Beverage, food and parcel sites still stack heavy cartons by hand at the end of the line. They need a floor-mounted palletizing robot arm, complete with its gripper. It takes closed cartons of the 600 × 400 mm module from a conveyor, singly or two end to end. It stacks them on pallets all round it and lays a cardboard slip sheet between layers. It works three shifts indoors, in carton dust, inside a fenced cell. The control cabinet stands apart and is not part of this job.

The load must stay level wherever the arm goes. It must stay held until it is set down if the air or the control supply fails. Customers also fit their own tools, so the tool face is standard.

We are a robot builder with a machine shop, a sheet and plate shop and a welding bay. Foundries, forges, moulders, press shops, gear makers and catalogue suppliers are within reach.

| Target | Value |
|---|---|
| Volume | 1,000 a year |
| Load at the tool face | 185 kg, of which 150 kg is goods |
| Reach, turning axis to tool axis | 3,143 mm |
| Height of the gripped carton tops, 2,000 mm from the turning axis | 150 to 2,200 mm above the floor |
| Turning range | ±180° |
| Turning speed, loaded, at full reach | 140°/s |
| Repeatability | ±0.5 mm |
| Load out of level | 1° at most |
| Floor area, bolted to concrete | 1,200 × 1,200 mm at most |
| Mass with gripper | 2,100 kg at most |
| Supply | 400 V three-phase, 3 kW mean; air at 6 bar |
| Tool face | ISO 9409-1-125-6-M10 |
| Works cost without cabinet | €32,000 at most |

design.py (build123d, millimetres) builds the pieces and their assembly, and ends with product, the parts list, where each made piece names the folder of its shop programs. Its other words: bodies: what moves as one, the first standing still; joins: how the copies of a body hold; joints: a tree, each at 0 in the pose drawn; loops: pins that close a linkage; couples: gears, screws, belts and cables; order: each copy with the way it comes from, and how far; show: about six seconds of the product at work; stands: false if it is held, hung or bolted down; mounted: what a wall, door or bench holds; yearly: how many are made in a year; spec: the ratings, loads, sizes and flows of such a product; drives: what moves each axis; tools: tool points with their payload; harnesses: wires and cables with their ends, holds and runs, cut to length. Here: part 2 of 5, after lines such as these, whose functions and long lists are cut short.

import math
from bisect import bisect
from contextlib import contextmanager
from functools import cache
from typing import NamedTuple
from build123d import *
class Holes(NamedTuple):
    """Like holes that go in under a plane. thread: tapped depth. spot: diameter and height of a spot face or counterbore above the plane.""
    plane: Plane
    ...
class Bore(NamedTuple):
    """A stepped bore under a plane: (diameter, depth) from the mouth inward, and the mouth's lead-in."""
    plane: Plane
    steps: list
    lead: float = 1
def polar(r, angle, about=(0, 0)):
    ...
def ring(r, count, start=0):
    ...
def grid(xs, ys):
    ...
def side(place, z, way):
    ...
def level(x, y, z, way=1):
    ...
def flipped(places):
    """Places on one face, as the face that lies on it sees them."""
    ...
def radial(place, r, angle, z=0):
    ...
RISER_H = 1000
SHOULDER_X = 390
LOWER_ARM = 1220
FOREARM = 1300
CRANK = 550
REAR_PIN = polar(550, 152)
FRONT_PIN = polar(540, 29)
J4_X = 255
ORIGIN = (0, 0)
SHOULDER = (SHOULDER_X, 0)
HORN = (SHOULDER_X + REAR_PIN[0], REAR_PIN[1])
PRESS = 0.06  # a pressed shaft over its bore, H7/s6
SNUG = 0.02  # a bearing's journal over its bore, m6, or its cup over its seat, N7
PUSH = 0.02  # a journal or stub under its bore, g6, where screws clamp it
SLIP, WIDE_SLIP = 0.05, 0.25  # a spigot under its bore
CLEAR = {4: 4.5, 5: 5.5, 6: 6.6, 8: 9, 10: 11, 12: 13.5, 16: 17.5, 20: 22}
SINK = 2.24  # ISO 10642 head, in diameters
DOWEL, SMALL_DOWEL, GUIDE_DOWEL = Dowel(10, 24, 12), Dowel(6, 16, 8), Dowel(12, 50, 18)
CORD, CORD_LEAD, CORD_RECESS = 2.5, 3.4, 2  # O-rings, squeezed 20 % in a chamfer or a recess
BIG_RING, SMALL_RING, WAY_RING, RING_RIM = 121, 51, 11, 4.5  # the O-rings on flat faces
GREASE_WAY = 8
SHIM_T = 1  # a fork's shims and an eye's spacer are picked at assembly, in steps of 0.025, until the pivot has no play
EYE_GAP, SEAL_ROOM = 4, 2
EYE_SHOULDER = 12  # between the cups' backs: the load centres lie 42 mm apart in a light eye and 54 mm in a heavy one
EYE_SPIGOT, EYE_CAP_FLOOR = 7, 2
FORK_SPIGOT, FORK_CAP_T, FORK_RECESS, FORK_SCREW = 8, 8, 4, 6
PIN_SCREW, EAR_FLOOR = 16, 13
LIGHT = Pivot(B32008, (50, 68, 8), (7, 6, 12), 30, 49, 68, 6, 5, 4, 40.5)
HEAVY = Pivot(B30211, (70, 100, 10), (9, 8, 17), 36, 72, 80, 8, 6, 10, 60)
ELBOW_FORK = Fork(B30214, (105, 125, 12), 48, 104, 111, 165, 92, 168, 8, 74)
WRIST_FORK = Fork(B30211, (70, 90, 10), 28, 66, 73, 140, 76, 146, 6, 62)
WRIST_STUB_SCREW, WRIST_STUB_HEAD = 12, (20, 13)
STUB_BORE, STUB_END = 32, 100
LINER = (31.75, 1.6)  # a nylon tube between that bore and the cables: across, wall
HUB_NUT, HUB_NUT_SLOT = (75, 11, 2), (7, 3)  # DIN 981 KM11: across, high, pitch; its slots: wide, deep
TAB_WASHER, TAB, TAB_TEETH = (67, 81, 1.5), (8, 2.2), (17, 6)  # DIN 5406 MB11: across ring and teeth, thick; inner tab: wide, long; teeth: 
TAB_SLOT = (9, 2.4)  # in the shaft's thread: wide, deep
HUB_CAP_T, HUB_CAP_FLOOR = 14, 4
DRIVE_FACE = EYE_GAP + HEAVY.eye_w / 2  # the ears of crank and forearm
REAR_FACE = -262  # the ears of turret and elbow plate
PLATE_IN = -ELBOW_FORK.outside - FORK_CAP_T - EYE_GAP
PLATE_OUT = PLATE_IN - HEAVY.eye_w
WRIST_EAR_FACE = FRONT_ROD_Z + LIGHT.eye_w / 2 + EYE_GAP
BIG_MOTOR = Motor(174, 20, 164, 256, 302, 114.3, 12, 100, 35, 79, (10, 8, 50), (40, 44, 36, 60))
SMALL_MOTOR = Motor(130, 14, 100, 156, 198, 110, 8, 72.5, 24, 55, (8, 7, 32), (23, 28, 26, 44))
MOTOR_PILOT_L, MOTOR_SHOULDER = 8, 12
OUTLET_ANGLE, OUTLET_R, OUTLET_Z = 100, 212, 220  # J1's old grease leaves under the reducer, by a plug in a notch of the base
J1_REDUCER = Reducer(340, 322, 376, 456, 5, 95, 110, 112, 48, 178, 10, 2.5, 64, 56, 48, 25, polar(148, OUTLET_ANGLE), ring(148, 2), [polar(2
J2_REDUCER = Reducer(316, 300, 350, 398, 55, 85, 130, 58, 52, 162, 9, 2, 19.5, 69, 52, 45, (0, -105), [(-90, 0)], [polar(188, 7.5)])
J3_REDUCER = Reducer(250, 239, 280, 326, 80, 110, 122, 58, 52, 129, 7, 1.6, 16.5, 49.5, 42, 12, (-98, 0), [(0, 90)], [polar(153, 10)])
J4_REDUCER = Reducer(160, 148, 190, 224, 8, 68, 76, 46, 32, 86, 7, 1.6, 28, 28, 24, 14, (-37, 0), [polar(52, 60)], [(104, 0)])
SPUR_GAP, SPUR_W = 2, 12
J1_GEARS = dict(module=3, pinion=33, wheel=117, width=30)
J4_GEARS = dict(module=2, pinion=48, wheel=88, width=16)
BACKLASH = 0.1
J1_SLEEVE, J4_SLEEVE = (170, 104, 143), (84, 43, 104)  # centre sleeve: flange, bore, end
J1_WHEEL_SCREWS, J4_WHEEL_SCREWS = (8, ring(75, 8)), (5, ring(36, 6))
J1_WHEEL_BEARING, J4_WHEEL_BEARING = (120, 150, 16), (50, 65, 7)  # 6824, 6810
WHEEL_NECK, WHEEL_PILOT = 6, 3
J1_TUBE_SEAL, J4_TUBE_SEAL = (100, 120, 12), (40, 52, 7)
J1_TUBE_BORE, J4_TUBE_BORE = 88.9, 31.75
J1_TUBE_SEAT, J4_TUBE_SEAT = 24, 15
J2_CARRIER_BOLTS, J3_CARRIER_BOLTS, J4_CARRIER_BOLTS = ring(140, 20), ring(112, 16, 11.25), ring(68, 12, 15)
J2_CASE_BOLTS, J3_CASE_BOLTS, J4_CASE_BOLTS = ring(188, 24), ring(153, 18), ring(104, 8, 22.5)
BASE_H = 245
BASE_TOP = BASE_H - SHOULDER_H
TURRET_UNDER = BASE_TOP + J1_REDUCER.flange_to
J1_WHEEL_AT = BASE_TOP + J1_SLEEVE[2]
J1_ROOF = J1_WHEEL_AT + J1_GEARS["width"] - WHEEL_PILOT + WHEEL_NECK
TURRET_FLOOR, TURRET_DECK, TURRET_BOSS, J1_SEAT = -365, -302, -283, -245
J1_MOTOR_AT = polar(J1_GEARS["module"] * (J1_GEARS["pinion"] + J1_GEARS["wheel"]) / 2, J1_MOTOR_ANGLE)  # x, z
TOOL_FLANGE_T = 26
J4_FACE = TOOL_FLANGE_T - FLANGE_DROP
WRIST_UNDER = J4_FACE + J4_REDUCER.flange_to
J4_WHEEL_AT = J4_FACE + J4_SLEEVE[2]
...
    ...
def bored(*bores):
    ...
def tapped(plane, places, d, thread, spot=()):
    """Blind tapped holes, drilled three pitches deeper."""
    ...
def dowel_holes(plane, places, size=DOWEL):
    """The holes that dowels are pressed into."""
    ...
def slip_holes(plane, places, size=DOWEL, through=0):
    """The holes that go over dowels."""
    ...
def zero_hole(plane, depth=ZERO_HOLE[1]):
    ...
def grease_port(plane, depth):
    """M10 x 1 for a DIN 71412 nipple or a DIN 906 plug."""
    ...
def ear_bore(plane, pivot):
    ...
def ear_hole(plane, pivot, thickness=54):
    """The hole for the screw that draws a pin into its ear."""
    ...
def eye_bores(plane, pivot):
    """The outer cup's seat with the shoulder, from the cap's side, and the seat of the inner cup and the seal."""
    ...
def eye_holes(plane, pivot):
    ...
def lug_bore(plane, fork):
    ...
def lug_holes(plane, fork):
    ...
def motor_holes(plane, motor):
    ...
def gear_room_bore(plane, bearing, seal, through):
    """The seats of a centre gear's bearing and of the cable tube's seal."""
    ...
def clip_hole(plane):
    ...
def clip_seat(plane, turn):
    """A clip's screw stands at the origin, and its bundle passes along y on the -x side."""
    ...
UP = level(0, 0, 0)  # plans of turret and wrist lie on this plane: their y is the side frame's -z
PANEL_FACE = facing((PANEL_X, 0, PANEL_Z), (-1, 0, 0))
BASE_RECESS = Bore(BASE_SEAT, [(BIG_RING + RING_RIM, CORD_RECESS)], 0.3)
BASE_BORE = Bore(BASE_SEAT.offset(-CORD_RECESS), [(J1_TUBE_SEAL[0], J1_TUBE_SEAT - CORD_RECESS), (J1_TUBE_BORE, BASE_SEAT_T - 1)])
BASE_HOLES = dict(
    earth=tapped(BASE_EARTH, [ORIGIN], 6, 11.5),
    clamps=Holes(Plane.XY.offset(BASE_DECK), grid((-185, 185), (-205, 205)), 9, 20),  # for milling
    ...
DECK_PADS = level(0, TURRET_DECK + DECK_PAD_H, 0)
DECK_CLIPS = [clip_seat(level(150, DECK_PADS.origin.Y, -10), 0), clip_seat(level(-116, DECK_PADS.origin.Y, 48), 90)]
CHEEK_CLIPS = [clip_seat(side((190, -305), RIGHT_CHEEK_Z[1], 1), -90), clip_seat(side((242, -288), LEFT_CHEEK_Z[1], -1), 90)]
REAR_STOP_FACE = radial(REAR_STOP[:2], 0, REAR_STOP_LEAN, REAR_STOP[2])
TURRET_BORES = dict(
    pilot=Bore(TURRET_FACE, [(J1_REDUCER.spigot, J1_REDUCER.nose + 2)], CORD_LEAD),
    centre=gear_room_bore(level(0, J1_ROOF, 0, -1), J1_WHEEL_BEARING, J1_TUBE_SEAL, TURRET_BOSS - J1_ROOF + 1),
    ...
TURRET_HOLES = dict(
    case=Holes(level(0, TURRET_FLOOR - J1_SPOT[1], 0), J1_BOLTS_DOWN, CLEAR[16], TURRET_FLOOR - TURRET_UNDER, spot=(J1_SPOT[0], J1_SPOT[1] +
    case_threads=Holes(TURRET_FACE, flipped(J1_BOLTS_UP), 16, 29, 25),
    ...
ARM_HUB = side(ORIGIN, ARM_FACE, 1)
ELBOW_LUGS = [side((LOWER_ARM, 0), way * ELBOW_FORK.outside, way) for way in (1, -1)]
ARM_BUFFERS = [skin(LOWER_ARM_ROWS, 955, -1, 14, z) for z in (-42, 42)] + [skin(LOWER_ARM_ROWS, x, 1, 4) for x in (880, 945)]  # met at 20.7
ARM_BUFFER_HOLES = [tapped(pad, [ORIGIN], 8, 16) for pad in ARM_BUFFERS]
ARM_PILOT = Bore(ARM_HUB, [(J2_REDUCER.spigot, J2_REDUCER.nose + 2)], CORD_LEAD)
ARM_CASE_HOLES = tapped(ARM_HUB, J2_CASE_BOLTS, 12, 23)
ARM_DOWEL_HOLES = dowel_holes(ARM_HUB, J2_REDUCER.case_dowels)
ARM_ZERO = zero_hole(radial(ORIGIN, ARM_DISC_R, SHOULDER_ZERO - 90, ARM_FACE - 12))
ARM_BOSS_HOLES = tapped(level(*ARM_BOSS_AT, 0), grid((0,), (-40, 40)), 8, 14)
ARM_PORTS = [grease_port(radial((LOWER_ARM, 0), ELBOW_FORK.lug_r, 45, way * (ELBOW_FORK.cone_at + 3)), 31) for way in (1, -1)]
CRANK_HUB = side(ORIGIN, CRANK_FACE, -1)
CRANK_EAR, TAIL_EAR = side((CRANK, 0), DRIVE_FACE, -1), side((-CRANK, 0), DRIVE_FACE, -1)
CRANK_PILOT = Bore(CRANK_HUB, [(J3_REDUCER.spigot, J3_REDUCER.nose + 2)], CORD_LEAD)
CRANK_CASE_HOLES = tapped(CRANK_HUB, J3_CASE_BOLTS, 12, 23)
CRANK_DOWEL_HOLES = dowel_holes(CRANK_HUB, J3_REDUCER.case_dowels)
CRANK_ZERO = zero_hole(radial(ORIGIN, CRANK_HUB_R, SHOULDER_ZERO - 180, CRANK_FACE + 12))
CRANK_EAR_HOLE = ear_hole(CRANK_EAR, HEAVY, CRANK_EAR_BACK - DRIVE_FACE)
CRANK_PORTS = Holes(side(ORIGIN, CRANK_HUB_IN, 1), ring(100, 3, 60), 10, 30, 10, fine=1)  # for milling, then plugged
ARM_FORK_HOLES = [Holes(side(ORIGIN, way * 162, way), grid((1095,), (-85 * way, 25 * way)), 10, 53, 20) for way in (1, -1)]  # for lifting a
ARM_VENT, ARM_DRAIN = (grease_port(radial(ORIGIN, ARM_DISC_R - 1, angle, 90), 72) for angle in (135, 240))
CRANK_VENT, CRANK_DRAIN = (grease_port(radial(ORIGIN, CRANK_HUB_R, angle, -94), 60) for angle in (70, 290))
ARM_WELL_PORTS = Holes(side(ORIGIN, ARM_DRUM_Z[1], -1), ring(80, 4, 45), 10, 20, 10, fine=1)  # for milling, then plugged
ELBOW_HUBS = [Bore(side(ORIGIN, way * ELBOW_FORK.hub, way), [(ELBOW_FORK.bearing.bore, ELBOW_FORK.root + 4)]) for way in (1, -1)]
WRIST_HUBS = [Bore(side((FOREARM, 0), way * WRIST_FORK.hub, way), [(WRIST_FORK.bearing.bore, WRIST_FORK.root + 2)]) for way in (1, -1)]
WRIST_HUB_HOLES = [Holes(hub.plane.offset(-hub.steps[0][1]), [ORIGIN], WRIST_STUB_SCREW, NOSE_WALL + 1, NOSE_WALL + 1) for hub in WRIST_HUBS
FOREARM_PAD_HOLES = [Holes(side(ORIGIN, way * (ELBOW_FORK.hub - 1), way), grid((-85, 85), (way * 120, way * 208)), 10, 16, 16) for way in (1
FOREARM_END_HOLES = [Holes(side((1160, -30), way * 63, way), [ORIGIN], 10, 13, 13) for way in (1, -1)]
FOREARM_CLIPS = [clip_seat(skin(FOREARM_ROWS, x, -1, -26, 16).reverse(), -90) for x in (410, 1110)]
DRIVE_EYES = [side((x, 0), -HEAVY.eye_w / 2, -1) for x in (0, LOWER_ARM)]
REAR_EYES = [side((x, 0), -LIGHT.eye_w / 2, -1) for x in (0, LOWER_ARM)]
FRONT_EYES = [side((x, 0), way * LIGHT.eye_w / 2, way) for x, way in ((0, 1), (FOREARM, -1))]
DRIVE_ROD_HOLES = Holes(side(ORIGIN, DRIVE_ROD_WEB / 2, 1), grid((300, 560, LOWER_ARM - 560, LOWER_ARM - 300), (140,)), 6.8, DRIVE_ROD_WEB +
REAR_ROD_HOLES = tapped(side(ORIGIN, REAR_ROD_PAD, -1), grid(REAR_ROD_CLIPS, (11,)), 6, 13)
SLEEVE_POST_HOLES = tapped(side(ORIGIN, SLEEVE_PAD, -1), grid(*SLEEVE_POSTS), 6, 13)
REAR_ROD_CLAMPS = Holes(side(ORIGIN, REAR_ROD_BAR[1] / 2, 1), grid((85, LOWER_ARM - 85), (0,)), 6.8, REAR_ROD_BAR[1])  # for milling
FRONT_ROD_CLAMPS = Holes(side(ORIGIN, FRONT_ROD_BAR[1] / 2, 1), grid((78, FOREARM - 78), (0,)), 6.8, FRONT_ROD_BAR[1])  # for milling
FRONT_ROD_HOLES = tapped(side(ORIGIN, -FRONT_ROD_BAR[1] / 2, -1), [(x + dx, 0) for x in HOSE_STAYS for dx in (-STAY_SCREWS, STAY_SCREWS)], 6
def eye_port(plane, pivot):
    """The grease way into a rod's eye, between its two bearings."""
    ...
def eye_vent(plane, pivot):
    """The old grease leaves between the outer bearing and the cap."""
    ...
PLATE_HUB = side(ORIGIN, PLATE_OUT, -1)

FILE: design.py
PLATE_PORT = grease_port(radial(ORIGIN, PLATE_HUB_R - 1, PLATE_PORT_ANGLE, PLATE_IN + EYE_GAP - HEAVY.inner_cup - EYE_SHOULDER / 2), PLATE_HUB_R - HEAVY.bearing.abut[0] / 2)
PLATE_EARS = [side(REAR_PIN, REAR_FACE, -1), side(FRONT_PIN, PLATE_IN, 1)]
COVER_SCREWS = [polar(92, a) for a in (30, 140, 295)]
PLATE_COVER_HOLES = tapped(PLATE_HUB, COVER_SCREWS, 6, 15)
PLATE_POSTS = [clip_seat(side(place, PLATE_POST_Z, -1), turn) for place, turn in zip(PLATE_POST_AT, (108, 55))]
PLATE_CLAMP_HOLES = Holes(side(ORIGIN, PLATE_FRONT_Z[0], 1), [(215, 120), (330, 183), (-190, 90), (-360, 185)], 9, 70)  # for milling

WRIST_FACE = level(J4_X, WRIST_UNDER, 0, -1)
WRIST_TOP = level(J4_X, J4_SEAT, 0)
J4_MOTOR_FACE = level(J4_X, J4_SEAT, J4_MOTOR_AT[1])
WRIST_LUGS = [side(ORIGIN, way * WRIST_FORK.outside, way) for way in (1, -1)]
WRIST_EAR = side(FRONT_PIN, WRIST_EAR_FACE, -1)
UNION_SCREWS = ring(42, 4, 45)
WRIST_BORES = dict(
    pilot=Bore(WRIST_FACE, [(J4_REDUCER.spigot, J4_REDUCER.nose + 2)], CORD_LEAD),
    centre=gear_room_bore(level(J4_X, J4_ROOF, 0, -1), J4_WHEEL_BEARING, J4_TUBE_SEAL, J4_SEAT - J4_ROOF + 1),
    motor=Bore(J4_MOTOR_FACE, [(SMALL_MOTOR.pilot, 16)], CORD_LEAD),
    ear=ear_bore(WRIST_EAR, LIGHT))
WRIST_HOLES = dict(
    case=tapped(WRIST_FACE, J4_CASE_BOLTS, 8, 17),
    motor=motor_holes(J4_MOTOR_FACE, SMALL_MOTOR),
    union=tapped(WRIST_TOP, UNION_SCREWS, 6, 15),
    ear=ear_hole(WRIST_EAR, LIGHT),
    inlet=grease_port(level(J4_X + 62, WRIST_DECK, 42), 14),
    vent=grease_port(level(J4_X - 58, WRIST_DECK, -46), 14),
    dowels=dowel_holes(WRIST_FACE, J4_REDUCER.case_dowels, SMALL_DOWEL),
    zero=zero_hole(radial((J4_X, WRIST_UNDER + 24), WRIST_DRUM_R, 0)),
    web_clamps=Holes(level(115, -30, 0), grid((0,), (-58, -20, 20, 58)), 9, 28),  # for milling
    frame_clamps=Holes(side(ORIGIN, WRIST_FRAME_Z[0], 1), grid((312,), (80, 120, 160)) + [(140, 28)], 6.8, 29))  # for milling
WRIST_POSTS = [clip_seat(level(154, WRIST_DECK, -15), 90), clip_seat(side((449, 152), WRIST_RIB_Z, 1), 90)]
WRIST_PORTS = [grease_port(radial(ORIGIN, WRIST_FORK.lug_r, 120, way * (WRIST_FORK.cone_at + 3)), 28) for way in (1, -1)]


# Castings. Each form is the outside as cast, with stock on the faces that are machined; each room is what its core leaves.

def base_plan(inset=0):
    x, y, c = BASE_BODY[0] / 2, BASE_BODY[1] / 2, BASE_CORNER
    corners = [(x - c, -y), (x, c - y), (x, y - c), (x - c, y), (c - x, y), (-x, y - c), (-x, c - y), (c - x, -y)]
    return [(u, v, r - inset) for u, v, r in rounded([(*p, 50) for p in corners])]


def base_form(stock=0):
    with BuildPart() as form:
        add(slab([(x, y, r + spread(stock)) for x, y, r in oblong(*BASE_FOOT, 40)], -stock, BASE_FOOT_T, 6))
        add(slab(base_plan(), 10, BASE_DECK, 22))
        notch = rounded([(OUTLET_R - 0.5, -32, 10), (OUTLET_R + 70, -105, 10), (OUTLET_R + 70, 105, 10), (OUTLET_R - 0.5, 32, 10)])
        add(boss(ORIGIN, 250, BASE_DECK - 10, BASE_H - 8, 8, draft=25) - slab(notch, BASE_H - 6, BASE_DECK - 5).rotate(Axis.Z, OUTLET_ANGLE))
        add(boss(ORIGIN, J1_REDUCER.carrier / 2 + 2, BASE_DECK, BASE_H + stock))
        add(slab(oblong(200, BASE_BODY[1] + 22, 14), 20, BASE_DECK - 18, 8))  # pads for the transport brackets
        add(slab(oblong(*STOP_SEAT, 14, STOP_SEAT_AT), 20, STOP_SEAT_AT[2] + stock))
        for x in (-128, 128):  # ribs to the feet
            rib = rounded([(-385, 20, 4), (385, 20, 4), (385, 44, 10), (290, 165, 10), (-290, 165, 10), (-385, 44, 10)])
            add(slab(rib, x - 20, x + 20, on=Plane.YZ, draft=0) & slab(oblong(26, 900, 8, (x, 0)), 0, BASE_DECK))
        add(slab(oblong(PANEL[0] + 8, PANEL[1] + 8, 12), -26, 0, on=PANEL_FACE, draft=0))
    return form.part


def base_room(out=5):
    with BuildPart() as room:
        add(slab(base_plan(BASE_WALL), -5, BASE_DECK - 18, 12))
        add(slab(base_plan(BASE_WALL), -5, -5 - out))
        add(boss(ORIGIN, 205, BASE_DECK - 30, BASE_H - BASE_SEAT_T, 8, draft=25))
        add(rod(BASE_BORE.steps[-1][0] - 8, BASE_DECK - 30, BASE_H + out))
        add(slab(oblong(PANEL[0] - 48, PANEL[1] - 48, PANEL_WINDOW_R), -50, out, on=PANEL_FACE, draft=0))
    return room.part


def make_base():
    with BuildPart() as base:
        add(base_form())
        add(base_room(), mode=Mode.SUBTRACT)
        add(bored(BASE_RECESS, BASE_BORE) + drilled(*BASE_HOLES.values()), mode=Mode.SUBTRACT)
    return base.part


def tooling_lug(top):
    return Solid.make_box(TOOLING_LUG[0], top - 195, LEFT_CHEEK_Z[0] - LEFT_CHEEK_Z[1], Plane((SHOULDER_X - TOOLING_LUG[0] / 2, 195, LEFT_CHEEK_Z[1])))


def chin():
    """The beam between the cheeks, with a saddle at each end."""
    with BuildPart() as beam:
        add(slab(rounded(TURRET_CHIN), LEFT_CHEEK_Z[0] - 16, RIGHT_CHEEK_Z[0] + 20, CHIN_EDGE, CHIN_EDGE, draft=0))
        add(slab(rounded(CHIN_TROUGH), LEFT_SADDLE[0], RIGHT_SADDLE[0], RIGHT_SADDLE[1], LEFT_SADDLE[1], draft=0), mode=Mode.SUBTRACT)
        fillet(beam.edges(Select.NEW), CHIN_EDGE)
    return beam.part


def chin_nose():
    """The seat of the two front buffers. Its rim is open toward the lower arm's hub, and its round end keeps out of the saddle's fillet."""
    (x, y, (left, right)), (rim, high, room), r = CHIN_NOSE, NOSE_RIM, J2_BUFFER[0] / 2
    outline = lambda out, over, corner: rounded([(y - out, left - out, corner), (y + over, left - out, 3), (y + over, right + over, over), (y - out, right + over, r)])
    return slab(outline(r + room + rim, r + 1, 12), x - 44, x + high, on=Plane.YZ, draft=0) - slab(outline(r + room, 2 * r, r), x, x + 2 * high, on=Plane.YZ, draft=0)


def turret_form(stock=0):
    motor = (J1_MOTOR_AT[0], -J1_MOTOR_AT[1])
    with BuildPart() as form:
        add(slab(LEFT_CHEEK, *LEFT_CHEEK_Z, 9, 9))
        add(slab(rounded(LEFT_WINDOW), LEFT_CHEEK_Z[1] - 1, LEFT_CHEEK_Z[0] + 1), mode=Mode.SUBTRACT)
        fillet([edge for face in form.faces().filter_by(Plane.XY) for wire in face.inner_wires() for edge in wire.edges()], 9)
        add([slab(rounded(pocket), LEFT_CHEEK_Z[1] - 1, LEFT_CHEEK_Z[1] + 16, 7, draft=8) for pocket in LEFT_POCKETS], mode=Mode.SUBTRACT)
        add(slab(RIGHT_CHEEK, *RIGHT_CHEEK_Z, 12, 12))
        add(slab(TURRET_PLAN, TURRET_UNDER + 6, TURRET_FLOOR, 8, 4, UP))
        add(rod(J1_REDUCER.flange + 4, TURRET_UNDER - stock, TURRET_UNDER + 10, on=UP))
        add(boss(ORIGIN, GEAR_DRUM_R, TURRET_FLOOR - 5, TURRET_DECK, 14, UP))
        add(boss(ORIGIN, 92, TURRET_DECK - 5, TURRET_BOSS, 8, UP))
        add(boss(motor, 76, J1_SEAT - 15, TURRET_UNDER + 10, 14, UP, 0))
        add(slab(oblong(184, 184, 24, motor), J1_SEAT - 34, J1_SEAT + stock, 0, 8, UP, 0))
        add(chin())
        add(chin_nose())
        add(slab([(0, 0, 32), (26, 80, 8), (-26, 80, 8)], -60, 0, on=REAR_STOP_FACE, draft=0))
        add(slab(rounded(DECK_RIB), TURRET_FLOOR - 5, DECK_PADS.origin.Y, 3, on=UP, draft=0))
        add(boss(ORIGIN, 16, -DECK_PAD_H - 5, 0, 3, DECK_CLIPS[0]))
        for way, size in ((1, J2_RING), (-1, J3_RING)):
            add(boss(SHOULDER, size["od"] / 2 + 3, way * size["inner"], way * (CHEEK_OUT + stock)))
        add(tooling_lug(TOOLING_LUG[1]))
        add(boss(HORN, 62, LEFT_CHEEK_Z[1] + 5, REAR_FACE - stock, draft=10))
    return form.part


def turret_rooms(stock=0, out=1):
    """The gear room, and the bores of the two cheeks."""
    motor = (J1_MOTOR_AT[0], -J1_MOTOR_AT[1])
    with BuildPart() as gears:
        add(boss(ORIGIN, GEAR_ROOM_R, TURRET_UNDER - out, J1_ROOF + 3, 3, UP, 0))
        add(rod(J1_WHEEL_BEARING[1] + 22, J1_ROOF - stock, TURRET_DECK, on=UP), mode=Mode.SUBTRACT)
        add(rod(J1_TUBE_SEAL[0] - 4, J1_ROOF - 10, TURRET_BOSS + out, on=UP))
        add(boss(motor, 60, J1_SEAT - 20, TURRET_FLOOR + 4, 4, UP, 0))
        add(rod(BIG_MOTOR.pilot - 8, J1_SEAT - 30, J1_SEAT + out, motor, UP))
    cheeks = [rod(size["bore"] + 6, way * (size["inner"] - 1), way * (CHEEK_OUT - 16), SHOULDER) + rod(size["bore"] - 8, way * size["inner"], way * (CHEEK_OUT + out), SHOULDER) for way, size in ((1, J2_RING), (-1, J3_RING))]
    return [gears.part, *cheeks]


def make_turret():
    with BuildPart() as turret:
        add(turret_form())
        add(turret_rooms(), mode=Mode.SUBTRACT)
        add(bored(*TURRET_BORES.values()), mode=Mode.SUBTRACT)
        add(drilled(*TURRET_HOLES.values(), *map(clip_hole, DECK_CLIPS + CHEEK_CLIPS)), mode=Mode.SUBTRACT)
    return turret.part


def fork_gap(grow=0):
    """The space between the lower arm's lugs."""
    return slab(oblong(400, 2 * (ELBOW_FORK.inside + grow), 50 + grow, (FORK_ROOT - grow + 200, 0)), -230, 150, on=UP, draft=0)


def lower_arm_form(stock=0):
    with BuildPart() as form:
        add(flow(LOWER_ARM_ROWS))
        add(rod(2 * CRANK_HUB_R + 16, ARM_DRUM_Z[0] + 4, -200), mode=Mode.SUBTRACT)  # room for the crank's hub
        add(boss(ORIGIN, ARM_DRUM_R, ARM_DRUM_Z[1] + 5, ARM_DRUM_Z[0], 3))
        add(boss(ORIGIN, ARM_DISC_R, ARM_FACE, ARM_DRUM_Z[1], 10))
        if stock:
            add(boss(ORIGIN, ARM_DISC_R, ARM_FACE, ARM_FACE + stock))
        for corners, z in ARM_STOPS:
            add(slab(rounded(corners), z, ARM_FACE - 5, 3))
        for way in (1, -1):
            add(boss((LOWER_ARM, 0), ELBOW_FORK.lug_r, way * (ELBOW_FORK.inside - 5), way * (ELBOW_FORK.outside + stock)))
        add([rod(54, -22, 0, on=pad) for pad in ARM_BUFFERS])
        add(bar(oblong(ARM_BOSS[0], 30, 8, (ARM_BOSS_AT[0], ARM_BOSS_AT[1] - 15)), ARM_BOSS[1], 4))
    return form.part


def lower_arm_room(out=8):
    with BuildPart() as room:
        add(flow(LOWER_ARM_ROWS, LOWER_ARM_WALL, (100, FORK_ROOT - LOWER_ARM_WALL - 2)))
        add(rod(2 * (CRANK_HUB_R + 8 + LOWER_ARM_WALL), ARM_DRUM_Z[0] + 18, -200), mode=Mode.SUBTRACT)
        add(rod(2 * ARM_DISC_R - 20, ARM_DRUM_Z[1] - 4, 200), mode=Mode.SUBTRACT)
        add([boss(ORIGIN, 20, 0, -30, 6, pad) for pad in ARM_BUFFERS], mode=Mode.SUBTRACT)
        add(rod(2 * (ARM_DRUM_R - 17), ARM_DRUM_Z[0] + 14, ARM_DRUM_Z[1]))
        add(rod(200, 0, ARM_DRUM_Z[0] - out))
        add([window(LOWER_ARM_ROWS, x, way, ARM_WINDOW, out) for way, xs in ((-1, ARM_FRONT_WINDOWS), (1, ARM_REAR_WINDOWS)) for x in xs])
    return room.part


def reducer_well(plane, size, out=5):
    """The cast hollow in a hub for a reducer's spigot and spur gears."""
    return boss(ORIGIN, size.spigot / 2 - 3, out, size.flange_to - size.length - SPUR_GAP - SPUR_W - 10, 8, plane)


def make_lower_arm():
    with BuildPart() as arm:
        add(lower_arm_form())
        add([fork_gap(), reducer_well(ARM_HUB, J2_REDUCER), lower_arm_room()], mode=Mode.SUBTRACT)
        add(bored(ARM_PILOT, *[lug_bore(lug, ELBOW_FORK) for lug in ELBOW_LUGS]), mode=Mode.SUBTRACT)
        add(drilled(ARM_CASE_HOLES, ARM_DOWEL_HOLES, ARM_ZERO, ARM_BOSS_HOLES, ARM_WELL_PORTS, ARM_VENT, ARM_DRAIN, *ARM_FORK_HOLES, *ARM_PORTS, *ARM_BUFFER_HOLES,
                    *[lug_holes(lug, ELBOW_FORK) for lug in ELBOW_LUGS]), mode=Mode.SUBTRACT)
    return arm.part


def crank_form(stock=0):
    with BuildPart() as form:
        add(flow(CRANK_ROWS, step=20))
        add([slab(rounded(corners), CRANK_EAR_BACK + 3, floor, 5, draft=2) for corners, floor in CRANK_POCKETS], mode=Mode.SUBTRACT)
        add(boss(ORIGIN, CRANK_HUB_R + spread(stock), CRANK_FACE - stock, CRANK_HUB_IN, 3))
        add(boss((CRANK, 0), DRIVE_EAR_R + spread(stock), DRIVE_FACE - stock, CRANK_EAR_BACK, 2))
    return form.part


def make_crank():
    with BuildPart() as crank:
        add(crank_form())
        add(reducer_well(CRANK_HUB, J3_REDUCER), mode=Mode.SUBTRACT)
        add(bored(CRANK_PILOT, ear_bore(CRANK_EAR, HEAVY)), mode=Mode.SUBTRACT)
        add(drilled(CRANK_CASE_HOLES, CRANK_DOWEL_HOLES, CRANK_ZERO, CRANK_PORTS, CRANK_VENT, CRANK_DRAIN, CRANK_EAR_HOLE), mode=Mode.SUBTRACT)
    return crank.part


def forearm_form(stock=0):
    with BuildPart() as form:
        add(flow(FOREARM_ROWS))
        add(barrel(ORIGIN, FOREARM_HUB_R, ELBOW_FORK.hub + stock))
        add(barrel((FOREARM, 0), FOREARM_END_R, WRIST_FORK.hub + stock))
        add(boss((-CRANK, 0), DRIVE_EAR_R + spread(stock), DRIVE_FACE - stock, DRIVE_EAR_BACK, 3))
        add(slab(rounded(FOREARM_PAD), 90, ELBOW_FORK.hub - 1, 2))  # equipment pad
    return form.part


def forearm_room(out=15):
    """At the elbow the hub stays solid round each stub seat, and the room runs on between the two"""
    inner = ELBOW_FORK.hub - ELBOW_FORK.root - 2
    with BuildPart() as room:
        add(flow(FOREARM_ROWS, FOREARM_WALL, FOREARM_HOLLOW))
        add([rod(ELBOW_FORK.bearing.bore + 56, way * inner, way * ELBOW_FORK.hub) for way in (1, -1)], mode=Mode.SUBTRACT)
        add(rod(ELBOW_FORK.bearing.bore - 8, -ELBOW_FORK.hub - out, ELBOW_FORK.hub + out))
        add([window(FOREARM_ROWS, x, way, FOREARM_WINDOW, out) for way, xs in FOREARM_WINDOWS.items() for x in xs])
        add(slab(rounded(FOREARM_SLOT), -FOREARM_SLOT_W / 2, FOREARM_SLOT_W / 2, draft=0))
        add([rod(30, -22, 0, on=seat) for seat in FOREARM_CLIPS], mode=Mode.SUBTRACT)
    return room.part


def make_forearm():
    with BuildPart() as arm:
        add(forearm_form())
        add(forearm_room(), mode=Mode.SUBTRACT)
        add(bored(*ELBOW_HUBS, *WRIST_HUBS, ear_bore(TAIL_EAR, HEAVY)), mode=Mode.SUBTRACT)
        add(drilled(*FOREARM_PAD_HOLES, *FOREARM_END_HOLES, *WRIST_HUB_HOLES, *map(clip_hole, FOREARM_CLIPS), ear_hole(TAIL_EAR, HEAVY)), mode=Mode.SUBTRACT)
    return arm.part


def drive_rod_form(stock=0):
    pockets = [DRIVE_ROD_POCKET, [(LOWER_ARM - x, y, r) for x, y, r in DRIVE_ROD_POCKET[::-1]]]
    with BuildPart() as form:
        add(bar(DRIVE_ROD, DRIVE_ROD_T, 6))
        add([slab(rounded(pocket), way * (DRIVE_ROD_T / 2 + 1), way * DRIVE_ROD_WEB / 2, 7, draft=6) for pocket in pockets for way in (1, -1)], mode=Mode.SUBTRACT)
        add([barrel((x, 0), HEAVY.eye_r, HEAVY.eye_w / 2 + stock) for x in (0, LOWER_ARM)])
    return form.part


def level_rod_form(length, section, flutes, stock):
    r, face = section[0] / 2 - FLUTE_EDGE, section[1] / 2
    with BuildPart() as form:
        add(bar([(0, 0, section[0] / 2), (length, 0, section[0] / 2)], section[1], 6))
        add([slab([(a + r, 0, r), (b - r, 0, r)], way * (face + 1), way * (face - FLUTE_DEPTH), 5, draft=8) for a, b in flutes for way in (1, -1)], mode=Mode.SUBTRACT)
        add([barrel((x, 0), LIGHT.eye_r, LIGHT.eye_w / 2 + stock) for x in (0, length)])
    return form.part


def rear_rod_form(stock=0):
    with BuildPart() as form:
        add(level_rod_form(LOWER_ARM, REAR_ROD_BAR, REAR_FLUTES, stock))
        add([slab(oblong(38, 41, 8, (x, 0)), -15, REAR_ROD_PAD) for x in REAR_ROD_CLIPS])
        add([slab(oblong(22, SLEEVE_PLATE[1] + 4, 9, (x, 0)), 0, SLEEVE_PAD) for x in SLEEVE_POSTS[0]])
    return form.part


def front_rod_form(stock=0):
    return level_rod_form(FOREARM, FRONT_ROD_BAR, FRONT_FLUTES, stock)

def link_rod(form, eyes, pivot, *holes):
    with BuildPart() as link:
        add(form)
        add(bored(*[bore for eye in eyes for bore in eye_bores(eye, pivot)]), mode=Mode.SUBTRACT)
        add(drilled(*holes, *[feature(eye, pivot) for eye in eyes for feature in (eye_holes, eye_port, eye_vent)]), mode=Mode.SUBTRACT)
    return link.part


def make_drive_rod():
    return link_rod(drive_rod_form(), DRIVE_EYES, HEAVY, DRIVE_ROD_HOLES)


def make_rear_rod():
    return link_rod(rear_rod_form(), REAR_EYES, LIGHT, REAR_ROD_HOLES, SLEEVE_POST_HOLES, REAR_ROD_CLAMPS)


def make_front_rod():
    return link_rod(front_rod_form(), FRONT_EYES, LIGHT, FRONT_ROD_HOLES, FRONT_ROD_CLAMPS)


def elbow_plate_form(stock=0):
    lean = math.degrees(math.atan2(FRONT_PIN[1], FRONT_PIN[0]))
    inner, outer, floor = *PLATE_GROOVE[:2], PLATE_IN - PLATE_GROOVE[2]
    with BuildPart() as form:
        add(slab(PLATE_FRONT, *PLATE_FRONT_Z, 6, 6))
        add(slab([(*polar(225, lean), 58), (*polar(440, lean), 38)], PLATE_FRONT_Z[1] - 1, PLATE_FRONT_Z[1] + 20, 8, draft=8), mode=Mode.SUBTRACT)
        add(slab(PLATE_REAR, *PLATE_REAR_Z, 10, 6))
        add(boss(ORIGIN, PLATE_HUB_R + spread(stock), PLATE_IN + stock, PLATE_OUT - stock))
        add(boss(ORIGIN, outer, PLATE_IN + 5, floor, 4) - boss(ORIGIN, inner, floor - 1, PLATE_IN + 6), mode=Mode.SUBTRACT)
        add(slab(oblong(outer - inner + 16, PLATE_BRIDGE[0], 5, ((inner + outer) / 2, 0)), floor - 2, floor + PLATE_BRIDGE[1], 4).rotate(Axis.Z, PLATE_PORT_ANGLE))
        add(boss(FRONT_PIN, 54 + spread(stock), PLATE_IN + stock, PLATE_FRONT_Z[1] - 6, 4))
        add([boss(place, 20, PLATE_FRONT_Z[1] + 4, PLATE_POST_Z - stock, draft=4) for place in PLATE_POST_AT])  # for cable clips
        add(boss(REAR_PIN, 56, PLATE_REAR_Z[0] + 4, REAR_FACE - stock))
    return form.part


def make_elbow_plate():
    with BuildPart() as plate:
        add(elbow_plate_form())
        add(bored(*eye_bores(PLATE_HUB, HEAVY), *[ear_bore(ear, LIGHT) for ear in PLATE_EARS]), mode=Mode.SUBTRACT)
        add(drilled(eye_holes(PLATE_HUB, HEAVY), PLATE_PORT, PLATE_COVER_HOLES, PLATE_CLAMP_HOLES, *map(clip_hole, PLATE_POSTS), *[ear_hole(ear, LIGHT) for ear in PLATE_EARS]), mode=Mode.SUBTRACT)
    return plate.part


def wrist_form(stock=0):
    axis, motor = (J4_X, 0), (J4_X, -J4_MOTOR_AT[1])
    with BuildPart() as form:
        add(slab(WRIST_FRAME, *WRIST_FRAME_Z, 6, 5))
        add(slab(WRIST_RIB, WRIST_FRAME_Z[0] - 5, WRIST_RIB_Z, 5))
        add([slab(rounded(corners), WRIST_FRAME_Z[1] - 1, WRIST_RIB_Z + 1) for corners in WRIST_WINDOWS], mode=Mode.SUBTRACT)
        fillet([edge for face in form.faces().filter_by(Plane.XY) for wire in face.inner_wires() for edge in wire.edges()], 4)
        add(slab(rounded(WRIST_WALL), WRIST_FRAME_Z[0] - 8, WRIST_WALL_Z, 5))
        add([slab(oblong(b - a, 80, 10, ((a + b) / 2, -7)), WRIST_WALL_Z - 1, WRIST_FRAME_Z[1] - 2, 5, draft=4) for a, b in WRIST_POCKETS], mode=Mode.SUBTRACT)
        add(slab(WRIST_ARM, 77, 116, 8, 5))
        add(slab(oblong(90, 26, 10, (135, -43)), -85, 85, draft=0))  # cross web
        add(boss(axis, WRIST_DRUM_R, WRIST_UNDER - stock, WRIST_DECK, 8, UP, 0))
        add(boss(axis, 54, WRIST_DECK - 5, J4_SEAT + stock, 0, UP, 0))
        add(boss(motor, 65, J4_SEAT - 10, WRIST_UNDER + 6, 10, UP, 0))
        add(slab(oblong(136, 136, 16, motor), J4_SEAT - 24, J4_SEAT + stock, 0, 5, UP, 0))
        add(slab(rounded(WRIST_GUSSET), *WRIST_GUSSET_X, on=Plane.YZ, draft=0) - slab(rounded(GUSSET_WINDOW), *WRIST_GUSSET_X, on=Plane.YZ, draft=0))
        add(boss(FRONT_PIN, 60 + spread(stock), WRIST_EAR_FACE - stock, WRIST_EAR_FACE + 48, 8))
        for way in (1, -1):
            add(boss(ORIGIN, WRIST_FORK.lug_r, way * WRIST_FORK.inside, way * (WRIST_FORK.outside + stock)))
    return form.part


def wrist_room(stock=0, out=1):
    axis, motor = (J4_X, 0), (J4_X, -J4_MOTOR_AT[1])
    with BuildPart() as room:
        add(boss(axis, J4_REDUCER.spigot / 2 - 2.5, WRIST_UNDER - out, J4_ROOF + 2, 2, UP, 0))
        add(rod(J4_WHEEL_BEARING[1] + 16, J4_ROOF - stock, WRIST_DECK, axis, UP), mode=Mode.SUBTRACT)
        add(rod(J4_TUBE_SEAL[0] - 4, J4_ROOF - 10, J4_SEAT + out, axis, UP))
        add(boss(motor, 56, J4_SEAT - 14, J4_WHEEL_AT - 11, 3, UP, 0))
        add(rod(40, J4_WHEEL_AT, J4_WHEEL_AT - 19, motor, UP))
        add(rod(SMALL_MOTOR.pilot - 8, J4_SEAT - 20, J4_SEAT + out, motor, UP))
    return room.part


def make_wrist_housing():
    with BuildPart() as wrist:
        add(wrist_form())
        add(wrist_room(), mode=Mode.SUBTRACT)
        add(bored(*WRIST_BORES.values(), *[lug_bore(lug, WRIST_FORK) for lug in WRIST_LUGS]), mode=Mode.SUBTRACT)
        add(drilled(*WRIST_HOLES.values(), *WRIST_PORTS, *map(clip_hole, WRIST_POSTS), *[lug_holes(lug, WRIST_FORK) for lug in WRIST_LUGS]), mode=Mode.SUBTRACT)
    return wrist.part


COVER_HOLES = Holes(Plane.XY.offset(COVER_T - COVER_SPOT[1]), COVER_SCREWS, CLEAR[6], COVER_T, spot=COVER_SPOT)
COVER_MOUTH = Holes(radial(ORIGIN, 118, COVER_ENTRY, COVER_ENTRY_H), [ORIGIN], 22, 12)


def elbow_cover_form():
    with BuildPart() as form:
        add(slab([(0, 0, PLATE_HUB_R - 3), *[(x, y, r + 4) for x, y, r in COVER_HUMP[1:]]], 0, COVER_T, 2))
        add(slab(COVER_HUMP, 1, COVER_H, 14))
    return form.part


def elbow_cover_room():
    return slab([(x, y, r - COVER_WALL) for x, y, r in COVER_HUMP], 0, COVER_H - COVER_WALL, 9)


def cover_slot(end):
    return slab(oblong(44, COVER_SLOT, 3, (114, 0)), 0, end).rotate(Axis.Z, COVER_ENTRY)


def make_elbow_cover():
    with BuildPart() as cover:
        add(elbow_cover_form())
        add([elbow_cover_room(), cover_slot(COVER_ENTRY_H - 6)], mode=Mode.SUBTRACT)
        add(drilled(COVER_HOLES, COVER_MOUTH), mode=Mode.SUBTRACT)
    return cover.part


# Turned pieces: each is a half section, revolved and drilled

def revolved(section, *holes):
    with BuildPart() as piece:
        revolve(section, Axis.Z)
        if holes:
            add(drilled(*holes), mode=Mode.SUBTRACT)
    return piece.part


def pin_section(pivot):
    """The pin ends just inside the outer cone, so that the keeper clamps both cones and their spacer against the collar."""
    return turned(-pivot.root, [(pivot.bearing.bore + PRESS, 0), (pivot.seal[0], pivot.collar), (pivot.bearing.bore - PUSH, pivot.clamp_at - 1)], leads={(pivot.seal[0], pivot.collar): 1.5})


def pin_hole(pivot):
    return tapped(side(ORIGIN, -pivot.root, -1), [ORIGIN], PIN_SCREW, 26)


def keeper(pivot):
    thickness, screw, r = pivot.keeper
    return turned(0, [(pivot.seal[0], thickness)]), cap_holes(3, r, screw, thickness)


def keeper_threads(pivot):
    screw = pivot.keeper[1]
    return tapped(Plane.XY.offset(pivot.clamp_at - 1), keeper(pivot)[1].places, screw, 2 * screw + 2)


def make_levelling_pin():
    return revolved(pin_section(LIGHT), pin_hole(LIGHT), keeper_threads(LIGHT))


def make_drive_pin():
    return revolved(pin_section(HEAVY), pin_hole(HEAVY), keeper_threads(HEAVY))


def make_levelling_keeper():
    return revolved(*keeper(LIGHT))


def make_drive_keeper():
    return revolved(*keeper(HEAVY))


def stub_steps(fork):
    """Spigot, collar with the seal's land, and journal. A wrist stub is pushed in and screwed, an elbow stub pressed in."""
    return [(fork.bearing.bore + (PRESS if fork is ELBOW_FORK else -PUSH), fork.hub), (fork.seal[0], fork.cone_at), (fork.bearing.bore + SNUG, fork.stub_end)]


WRIST_STUB = turned(WRIST_FORK.hub - WRIST_FORK.root, stub_steps(WRIST_FORK), [(CLEAR[WRIST_STUB_SCREW], WRIST_FORK.stub_end - WRIST_STUB_HEAD[1]), (WRIST_STUB_HEAD[0], WRIST_FORK.stub_end)],
                    {(CLEAR[WRIST_STUB_SCREW], WRIST_FORK.hub - WRIST_FORK.root): 0, (CLEAR[WRIST_STUB_SCREW], WRIST_FORK.stub_end - WRIST_STUB_HEAD[1]): 0, (WRIST_STUB_HEAD[0], WRIST_FORK.stub_end): 0})
# The bearings' preload keeps the elbow stubs' collars on the forearm. With the cap off, a puller on its thread draws a stub out with the whole bearing,
# which frees seal and forearm; on the bench, three pins through the collar press the cone off by its back face
ELBOW_STUB = turned(ELBOW_FORK.hub - ELBOW_FORK.root, stub_steps(ELBOW_FORK))
ELBOW_STUB_HOLES = Holes(side(ORIGIN, ELBOW_FORK.hub, -1), ring(43, 3), 6, ELBOW_FORK.cone_at - ELBOW_FORK.hub + 1)
PULLER_HOLE = tapped(Plane.XY.offset(ELBOW_FORK.stub_end), [ORIGIN], PIN_SCREW, 26)

# The hollow left stub also carries the elbow plate, whose lengths count from the face of the fork's seal cap
SEAL_CAP_FACE = ELBOW_FORK.outside + FORK_CAP_T
HUB_THREAD = (HEAVY.bearing.bore, HUB_NUT[2], SEAL_CAP_FACE + HEAVY.clamp_at, SEAL_CAP_FACE + HEAVY.clamp_at + TAB_WASHER[2] + HUB_NUT[1] + 1)  # diameter, pitch, from, to
HUB_RELIEF = (HEAVY.bearing.bore - 1.6 * HUB_NUT[2], 4)
SHAFT_ENDS = (ELBOW_FORK.hub - ELBOW_FORK.root, SEAL_CAP_FACE + STUB_END)
TAB_FLOOR, TAB_RUN_OUT = HUB_THREAD[0] / 2 - TAB_SLOT[1], 3.175


def elbow_shaft_section():
    (d, _, since, to), (start, end) = HUB_THREAD, SHAFT_ENDS
    spigot, collar, (land, _) = stub_steps(ELBOW_FORK)
    journal = (d - PUSH, since - HUB_RELIEF[1])
    return turned(start, [spigot, collar, (land, SEAL_CAP_FACE + HEAVY.collar), journal, (HUB_RELIEF[0], since), (d - PUSH, to), (LIGHT.seal[0], end)], [(STUB_BORE, end)],
                  {journal: 0, (d - PUSH, since): 0, (d - PUSH, to): 1.4, (STUB_BORE, start): 3, (STUB_BORE, end): 3})


def make_wrist_stub():
    return revolved(WRIST_STUB)


def make_elbow_stub():
    return revolved(ELBOW_STUB, ELBOW_STUB_HOLES, PULLER_HOLE)


def make_elbow_shaft():
    since, to = HUB_THREAD[2:]
    with BuildPart() as shaft:
        add(revolved(elbow_shaft_section(), ELBOW_STUB_HOLES))
        with BuildSketch(Plane.YZ.offset(TAB_FLOOR)), Locations((0, (since + to) / 2)):
            RectangleRounded(TAB_SLOT[0], to - since + 2 * TAB_RUN_OUT, TAB_RUN_OUT)
        extrude(amount=2 * TAB_SLOT[1], mode=Mode.SUBTRACT)
    return shaft.part


def make_shaft_liner():
    with BuildPart() as liner:
        add(tube(LINER[0], LINER[0] - 2 * LINER[1], *SHAFT_ENDS))
    return liner.part


def spacer_section(pivot):
    return turned(0, [(pivot.bearing.abut[1], pivot.spacer)], [(pivot.bearing.bore + 0.2, pivot.spacer)], {(d, z): 0.3 for d in (pivot.bearing.abut[1], pivot.bearing.bore + 0.2) for z in (0, pivot.spacer)})


def make_levelling_spacer():
    return revolved(spacer_section(LIGHT))


def make_drive_spacer():
    return revolved(spacer_section(HEAVY))


def cap_section(bearing, spigot, d, thickness, floor, seal=()):
    """A cap whose spigot enters a bearing's seat. It lies on z = 0, is recessed up to floor, and may hold a seal."""
    bore = [(seal[0] + 4, thickness - seal[2]), (seal[1], thickness)] if seal else [(0, thickness)]
    return turned(-spigot, [(bearing.od - 0.2, 0), (d, thickness)], [(bearing.abut[0], floor), *bore])


def cap_holes(count, r, screw, thickness, sunk=True):
    return Holes(Plane.XY.offset(thickness), ring(r, count, 180 / count), CLEAR[screw], thickness + 0.5, sink=round(SINK * screw, 2) * sunk)


def eye_cap(pivot, thickness, floor=EYE_CAP_FLOOR, seal=()):
    section = cap_section(pivot.bearing, EYE_SPIGOT, 2 * pivot.eye_r - 3, thickness, floor, seal)
    return section, cap_holes(pivot.screws, pivot.screw_r, pivot.screw, thickness, pivot is LIGHT or bool(seal))


def fork_cap(fork, seal=()):
    """Its spigot presses on the cup through a shim."""
    section = cap_section(fork.bearing, FORK_SPIGOT - SHIM_T, fork.cap_d, FORK_CAP_T, FORK_RECESS - FORK_SPIGOT, seal)
    return section, cap_holes(fork.screws, fork.screw_r, FORK_SCREW, FORK_CAP_T)


LEVELLING_CAP, DRIVE_CAP, HUB_CAP = eye_cap(LIGHT, LIGHT.cap_t), eye_cap(HEAVY, HEAVY.cap_t), eye_cap(HEAVY, HUB_CAP_T, HUB_CAP_FLOOR, LIGHT.seal)
WRIST_CAP, ELBOW_CAP, ELBOW_SEAL_CAP = fork_cap(WRIST_FORK), fork_cap(ELBOW_FORK), fork_cap(ELBOW_FORK, WRIST_FORK.seal)


def make_levelling_cap():
    return revolved(*LEVELLING_CAP)


def make_drive_cap():
    return revolved(*DRIVE_CAP)


def make_hub_cap():
    return revolved(*HUB_CAP)


def make_wrist_cap():
    return revolved(*WRIST_CAP)


def make_elbow_cap():
    return revolved(*ELBOW_CAP)


def make_elbow_seal_cap():
    return revolved(*ELBOW_SEAL_CAP)


def shoulder_flange(cheek, reducer, bolts, screw, counterbore):
    """The plate that ties a reducer's carrier to the cheek and carries the motor. It lies on the cheek at z = 0.
    Its holes: for cheek, carrier and motor, the grease inlet, the dowels to carrier and cheek, two threads to jack it off its dowels, and threads for the user's cable clamps."""
    top, seat, rim = MOTOR_AT - CHEEK_OUT, CARRIER_AT - CHEEK_OUT, Plane.XY.offset(FLANGE_RIM)
    section = turned(-FLANGE_SPIGOT, [(cheek["bore"] - WIDE_SLIP, 0), (cheek["od"] - 2, FLANGE_RIM), (cheek["hub"], top)],
                     [(reducer.carrier, seat), (BIG_RING + RING_RIM, seat + CORD_RECESS), (BIG_MOTOR.pilot, top)], {(BIG_MOTOR.pilot, top): CORD_LEAD})
    return (section, Holes(rim, cheek["bolts"], CLEAR[12], FLANGE_RIM + 1),
            Holes(Plane.XY.offset(top - screw - 1), bolts, CLEAR[screw], top - screw - seat, spot=(counterbore, screw + 1)), motor_holes(Plane.XY.offset(top), BIG_MOTOR),
            grease_port(side(*flipped([reducer.way]), top, 1), top - seat + 1), dowel_holes(side(ORIGIN, seat, -1), reducer.carrier_dowels),
            slip_holes(rim, cheek["dowels"], through=FLANGE_RIM), Holes(rim, cheek["jacks"], 8, FLANGE_RIM + 1, FLANGE_RIM + 1), tapped(rim, cheek["spare"], 8, 10))


J2_FLANGE, J3_FLANGE = shoulder_flange(J2_RING, J2_REDUCER, J2_CARRIER_BOLTS, 16, 26), shoulder_flange(J3_RING, J3_REDUCER, J3_CARRIER_BOLTS, 12, 20)


def make_j2_flange():
    return revolved(*J2_FLANGE)


def make_j3_flange():
    return revolved(*J3_FLANGE)


def tube_section(seal, bore, seat, length):
    """A cable tube, pressed in below z = 0; the seal runs on its far end."""
    return turned(-seat, [(seal[0] + PRESS, length)], [(bore, length)], {(seal[0] + PRESS, length): 1.5})


J1_TUBE_END = TURRET_BOSS + 4 - BASE_TOP
J1_TUBE = tube_section(J1_TUBE_SEAL, J1_TUBE_BORE, J1_TUBE_SEAT, J1_TUBE_END)
J4_TUBE_END = J4_SEAT - 6 - J4_FACE
J4_TUBE = tube_section(J4_TUBE_SEAL, J4_TUBE_BORE, J4_TUBE_SEAT, J4_TUBE_END)


def make_j1_cable_tube():
    return revolved(J1_TUBE)


def make_j4_cable_tube():
    with BuildPart() as pipe:
        revolve(J4_TUBE, Axis.Z)
        with BuildSketch(Plane.YZ), Locations((0, J4_TUBE_END)):
            SlotCenterToCenter(2 * DOG_SLOT[1], DOG_SLOT[0], rotation=90)
        extrude(amount=J4_TUBE_SEAL[0], mode=Mode.SUBTRACT)
    return pipe.part


# ISO 9409-1-125-6-M10 on z = 0
TOOL_RIM, TOOL_OUTLET_Z = J4_REDUCER.carrier + 12, 16
TOOL_FLANGE = turned(0, [(J4_REDUCER.carrier, 8), (TOOL_RIM, TOOL_FLANGE_T + 3)],
                     [TOOL_PILOT, (J4_TUBE_SEAL[0] - 6, TOOL_FLANGE_T - J4_TUBE_SEAT), (J4_TUBE_SEAL[0], TOOL_FLANGE_T - CORD_RECESS),
                      (SMALL_RING + RING_RIM, TOOL_FLANGE_T), (J4_REDUCER.carrier, TOOL_FLANGE_T + 3)])
TOOL_THREADS = Holes(side(ORIGIN, 0, -1), TOOL_BOLTS, 10, TOOL_FLANGE_T + 1, TOOL_FLANGE_T + 1)
TOOL_DOWEL_HOLE = slip_holes(side(ORIGIN, 0, -1), [TOOL_DOWEL])
TOOL_CARRIER_DOWEL = dowel_holes(Plane.XY.offset(TOOL_FLANGE_T), J4_REDUCER.carrier_dowels, SMALL_DOWEL)
TOOL_WAY = Holes(Plane.XY.offset(TOOL_FLANGE_T), [J4_REDUCER.way], GREASE_WAY, TOOL_FLANGE_T - TOOL_OUTLET_Z)
TOOL_OUTLET = grease_port(radial(ORIGIN, TOOL_RIM / 2, 180, TOOL_OUTLET_Z), TOOL_RIM / 2 + J4_REDUCER.way[0] + 2)  # J4's old grease leaves under the reducer
TOOL_ZERO = zero_hole(radial(ORIGIN, TOOL_RIM / 2, 0, TOOL_OUTLET_Z))
TOOL_FLANGE_HOLES = Holes(side(ORIGIN, 9, -1), J4_CARRIER_BOLTS, CLEAR[8], TOOL_FLANGE_T - 8, spot=(15, 9))


def make_tool_flange():
    return revolved(TOOL_FLANGE, TOOL_THREADS, TOOL_DOWEL_HOLE, TOOL_CARRIER_DOWEL, TOOL_WAY, TOOL_OUTLET, TOOL_ZERO, TOOL_FLANGE_HOLES)


SPOOL_WAIST = (SPOOL["waist"], SPOOL["rim"] - SPOOL["length"], -SPOOL["rim"])
SPOOL_SECTION = turned(-SPOOL["length"], [(SPOOL["flange"], SPOOL_WAIST[1]), SPOOL_WAIST[::2], (J4_REDUCER.carrier, 0), (TOOL_PILOT[0] - SLIP, TOOL_PILOT[1] - 2)],
                       [(SPOOL["bore"], TOOL_PILOT[1] - 2)], {(SPOOL["flange"], SPOOL_WAIST[1]): 0, (J4_REDUCER.carrier, SPOOL_WAIST[2]): 0})
SPOOL_TOP_HOLES = Holes(Plane.XY, TOOL_BOLTS, CLEAR[10], SPOOL["rim"] + 1)
SPOOL_DOWEL_HOLE = Holes(Plane.XY, [TOOL_DOWEL], DOWEL.d - SNUG, SPOOL["rim"] + 1, reamed=True)
SPOOL_DECK_HOLES = slip_holes(side(ORIGIN, -SPOOL["length"], -1), DECK_DOWELS, through=SPOOL["rim"])
SPOOL_FOOT_HOLES = Holes(side(ORIGIN, -SPOOL["length"], -1), SPOOL_BOLTS, CLEAR[10], SPOOL["rim"] + 1)
SPOOL_DRIVER_HOLES = Holes(side(ORIGIN, -SPOOL["length"], -1), TOOL_BOLTS, 18, SPOOL["rim"] + 1)


def make_gripper_spool():
    return revolved(SPOOL_SECTION, SPOOL_TOP_HOLES, SPOOL_DOWEL_HOLE, SPOOL_DECK_HOLES, SPOOL_FOOT_HOLES, SPOOL_DRIVER_HOLES)


# Gears of J1 and J4
# They touch 18 m/s, so they are carburised to 60 HRC: the flanks bear 1500 MPa, and peak torque at top speed asks 620 at a dynamic factor of 1.55.

def tooth_gaps(module, teeth):
    """The gaps between 20 degree involute teeth, the first on +x."""
    pitch = module * teeth / 2
    base, root = pitch * math.cos(math.radians(20)), pitch - 1.25 * module
    involute = lambda r: math.sqrt(r * r / base / base - 1) - math.acos(base / r)
    angle = lambda r: math.degrees((math.pi * module / 2 + BACKLASH) / (2 * pitch) + involute(r) - involute(pitch))
    flank = [Vector(polar(r, angle(r))) for r in (pitch - (1 - 4 / teeth) * module, pitch, pitch + 1.1 * module)]
    foot = Vector(polar(root, math.degrees(0.12 * module / root)))
    half = [Edge.make_tangent_arc(foot, Vector(0, 1), flank[0]), Edge.make_three_point_arc(*flank)]
    ends = [Edge.make_line(p, (p.X, -p.Y)) for p in (foot, flank[-1])]
    gap = Face(Wire(half + [edge.mirror(Plane.XZ) for edge in half] + ends))
    return [gap.rotate(Axis.Z, 360 * k / teeth) for k in range(teeth)]


def keyway_top(motor):
    """DIN 6885: the hub's keyway is 3.3 deep for these shafts."""
    return motor.shaft / 2 + 3.3


def keyway(motor, start, end):
    return Solid.make_box(keyway_top(motor), motor.key[0], end - start, Plane((0, -motor.key[0] / 2, start)))


def wheel_section(gears, sleeve, bearing):
    tip, width = gears["module"] * (gears["wheel"] + 2), gears["width"]
    top = width + WHEEL_NECK + bearing[2]
    return turned(0, [(tip, width), (bearing[0] + 6, width + WHEEL_NECK), (bearing[0] + SNUG, top)], [(sleeve[1] + 10, WHEEL_PILOT + 1), (sleeve[1], top)])


def wheel_holes(gears, screws):
    return Holes(Plane.XY.offset(gears["width"]), screws[1], CLEAR[screws[0]], gears["width"] + 1, sink=round(SINK * screws[0], 2))


def gear(blank, module, teeth, start, end, *cuts):
    with BuildPart() as wheel:
        add(blank)
        extrude([gap.moved(Pos(0, 0, start)) for gap in tooth_gaps(module, teeth)], end - start, dir=(0, 0, 1), mode=Mode.SUBTRACT)
        for cut in cuts:
            add(cut, mode=Mode.SUBTRACT)
    return wheel.part


J1_WHEEL = wheel_section(J1_GEARS, J1_SLEEVE, J1_WHEEL_BEARING), wheel_holes(J1_GEARS, J1_WHEEL_SCREWS)
J4_WHEEL = wheel_section(J4_GEARS, J4_SLEEVE, J4_WHEEL_BEARING), wheel_holes(J4_GEARS, J4_WHEEL_SCREWS)


def make_j1_centre_gear():
    return gear(revolved(*J1_WHEEL), J1_GEARS["module"], J1_GEARS["wheel"], 0, J1_GEARS["width"])


def make_j4_centre_gear():
    return gear(revolved(*J4_WHEEL), J4_GEARS["module"], J4_GEARS["wheel"], 0, J4_GEARS["width"])


# Pinions are drawn in their motor's frame, with its flange on z = 0
J1_TEETH = (J1_WHEEL_AT - WHEEL_PILOT - J1_SEAT - 2, J1_WHEEL_AT - WHEEL_PILOT - J1_SEAT + J1_GEARS["width"] + 2)
J4_TEETH = (-SMALL_MOTOR.shaft_l - 1, J4_GEARS["width"] + 1 - SMALL_MOTOR.shaft_l)
J1_WASHER, J4_WASHER = (44, 5), (31, 4)
J1_PINION = turned(J1_TEETH[0], [(J1_GEARS["module"] * (J1_GEARS["pinion"] + 2), J1_TEETH[1]), (56, -MOTOR_SHOULDER)], [(J1_WASHER[0] + 2, -BIG_MOTOR.shaft_l - 1), (BIG_MOTOR.shaft, -MOTOR_SHOULDER)])
J4_PINION = turned(J4_TEETH[0], [(J4_GEARS["module"] * (J4_GEARS["pinion"] + 2), J4_TEETH[1]), (42, -MOTOR_SHOULDER)], [(SMALL_MOTOR.shaft, -MOTOR_SHOULDER)])


def make_j1_pinion():
    return gear(revolved(J1_PINION), J1_GEARS["module"], J1_GEARS["pinion"], *J1_TEETH, keyway(BIG_MOTOR, J1_TEETH[0], 0))


def make_j4_pinion():
    return gear(revolved(J4_PINION), J4_GEARS["module"], J4_GEARS["pinion"], *J4_TEETH, keyway(SMALL_MOTOR, J4_TEETH[0], 0))


def washer_section(d, thickness):
    return turned(0, [(d, thickness)], [(CLEAR[8], thickness)], {(CLEAR[8], 0): 0, (CLEAR[8], thickness): 0})


def make_j1_pinion_washer():
    return revolved(washer_section(*J1_WASHER))


def make_j4_pinion_washer():
    return revolved(washer_section(*J4_WASHER))


# Plate and sheet

RISER_WALL_H = RISER_H - RISER_TOP_T - RISER_FOOT_T
RISER_TOP_HOLES = Holes(Plane.XY.offset(RISER_TOP_T), BASE_BOLTS, 20, RISER_TOP_T + 1, RISER_TOP_T + 1)
ANCHORS = [place for place in grid(*[(-size / 2 - 45, 0, size / 2 + 45) for size in RISER]) if any(place)]
ANCHOR_HOLES = Holes(Plane.XY.offset(RISER_FOOT_T), ANCHORS, 24, RISER_FOOT_T + 1)
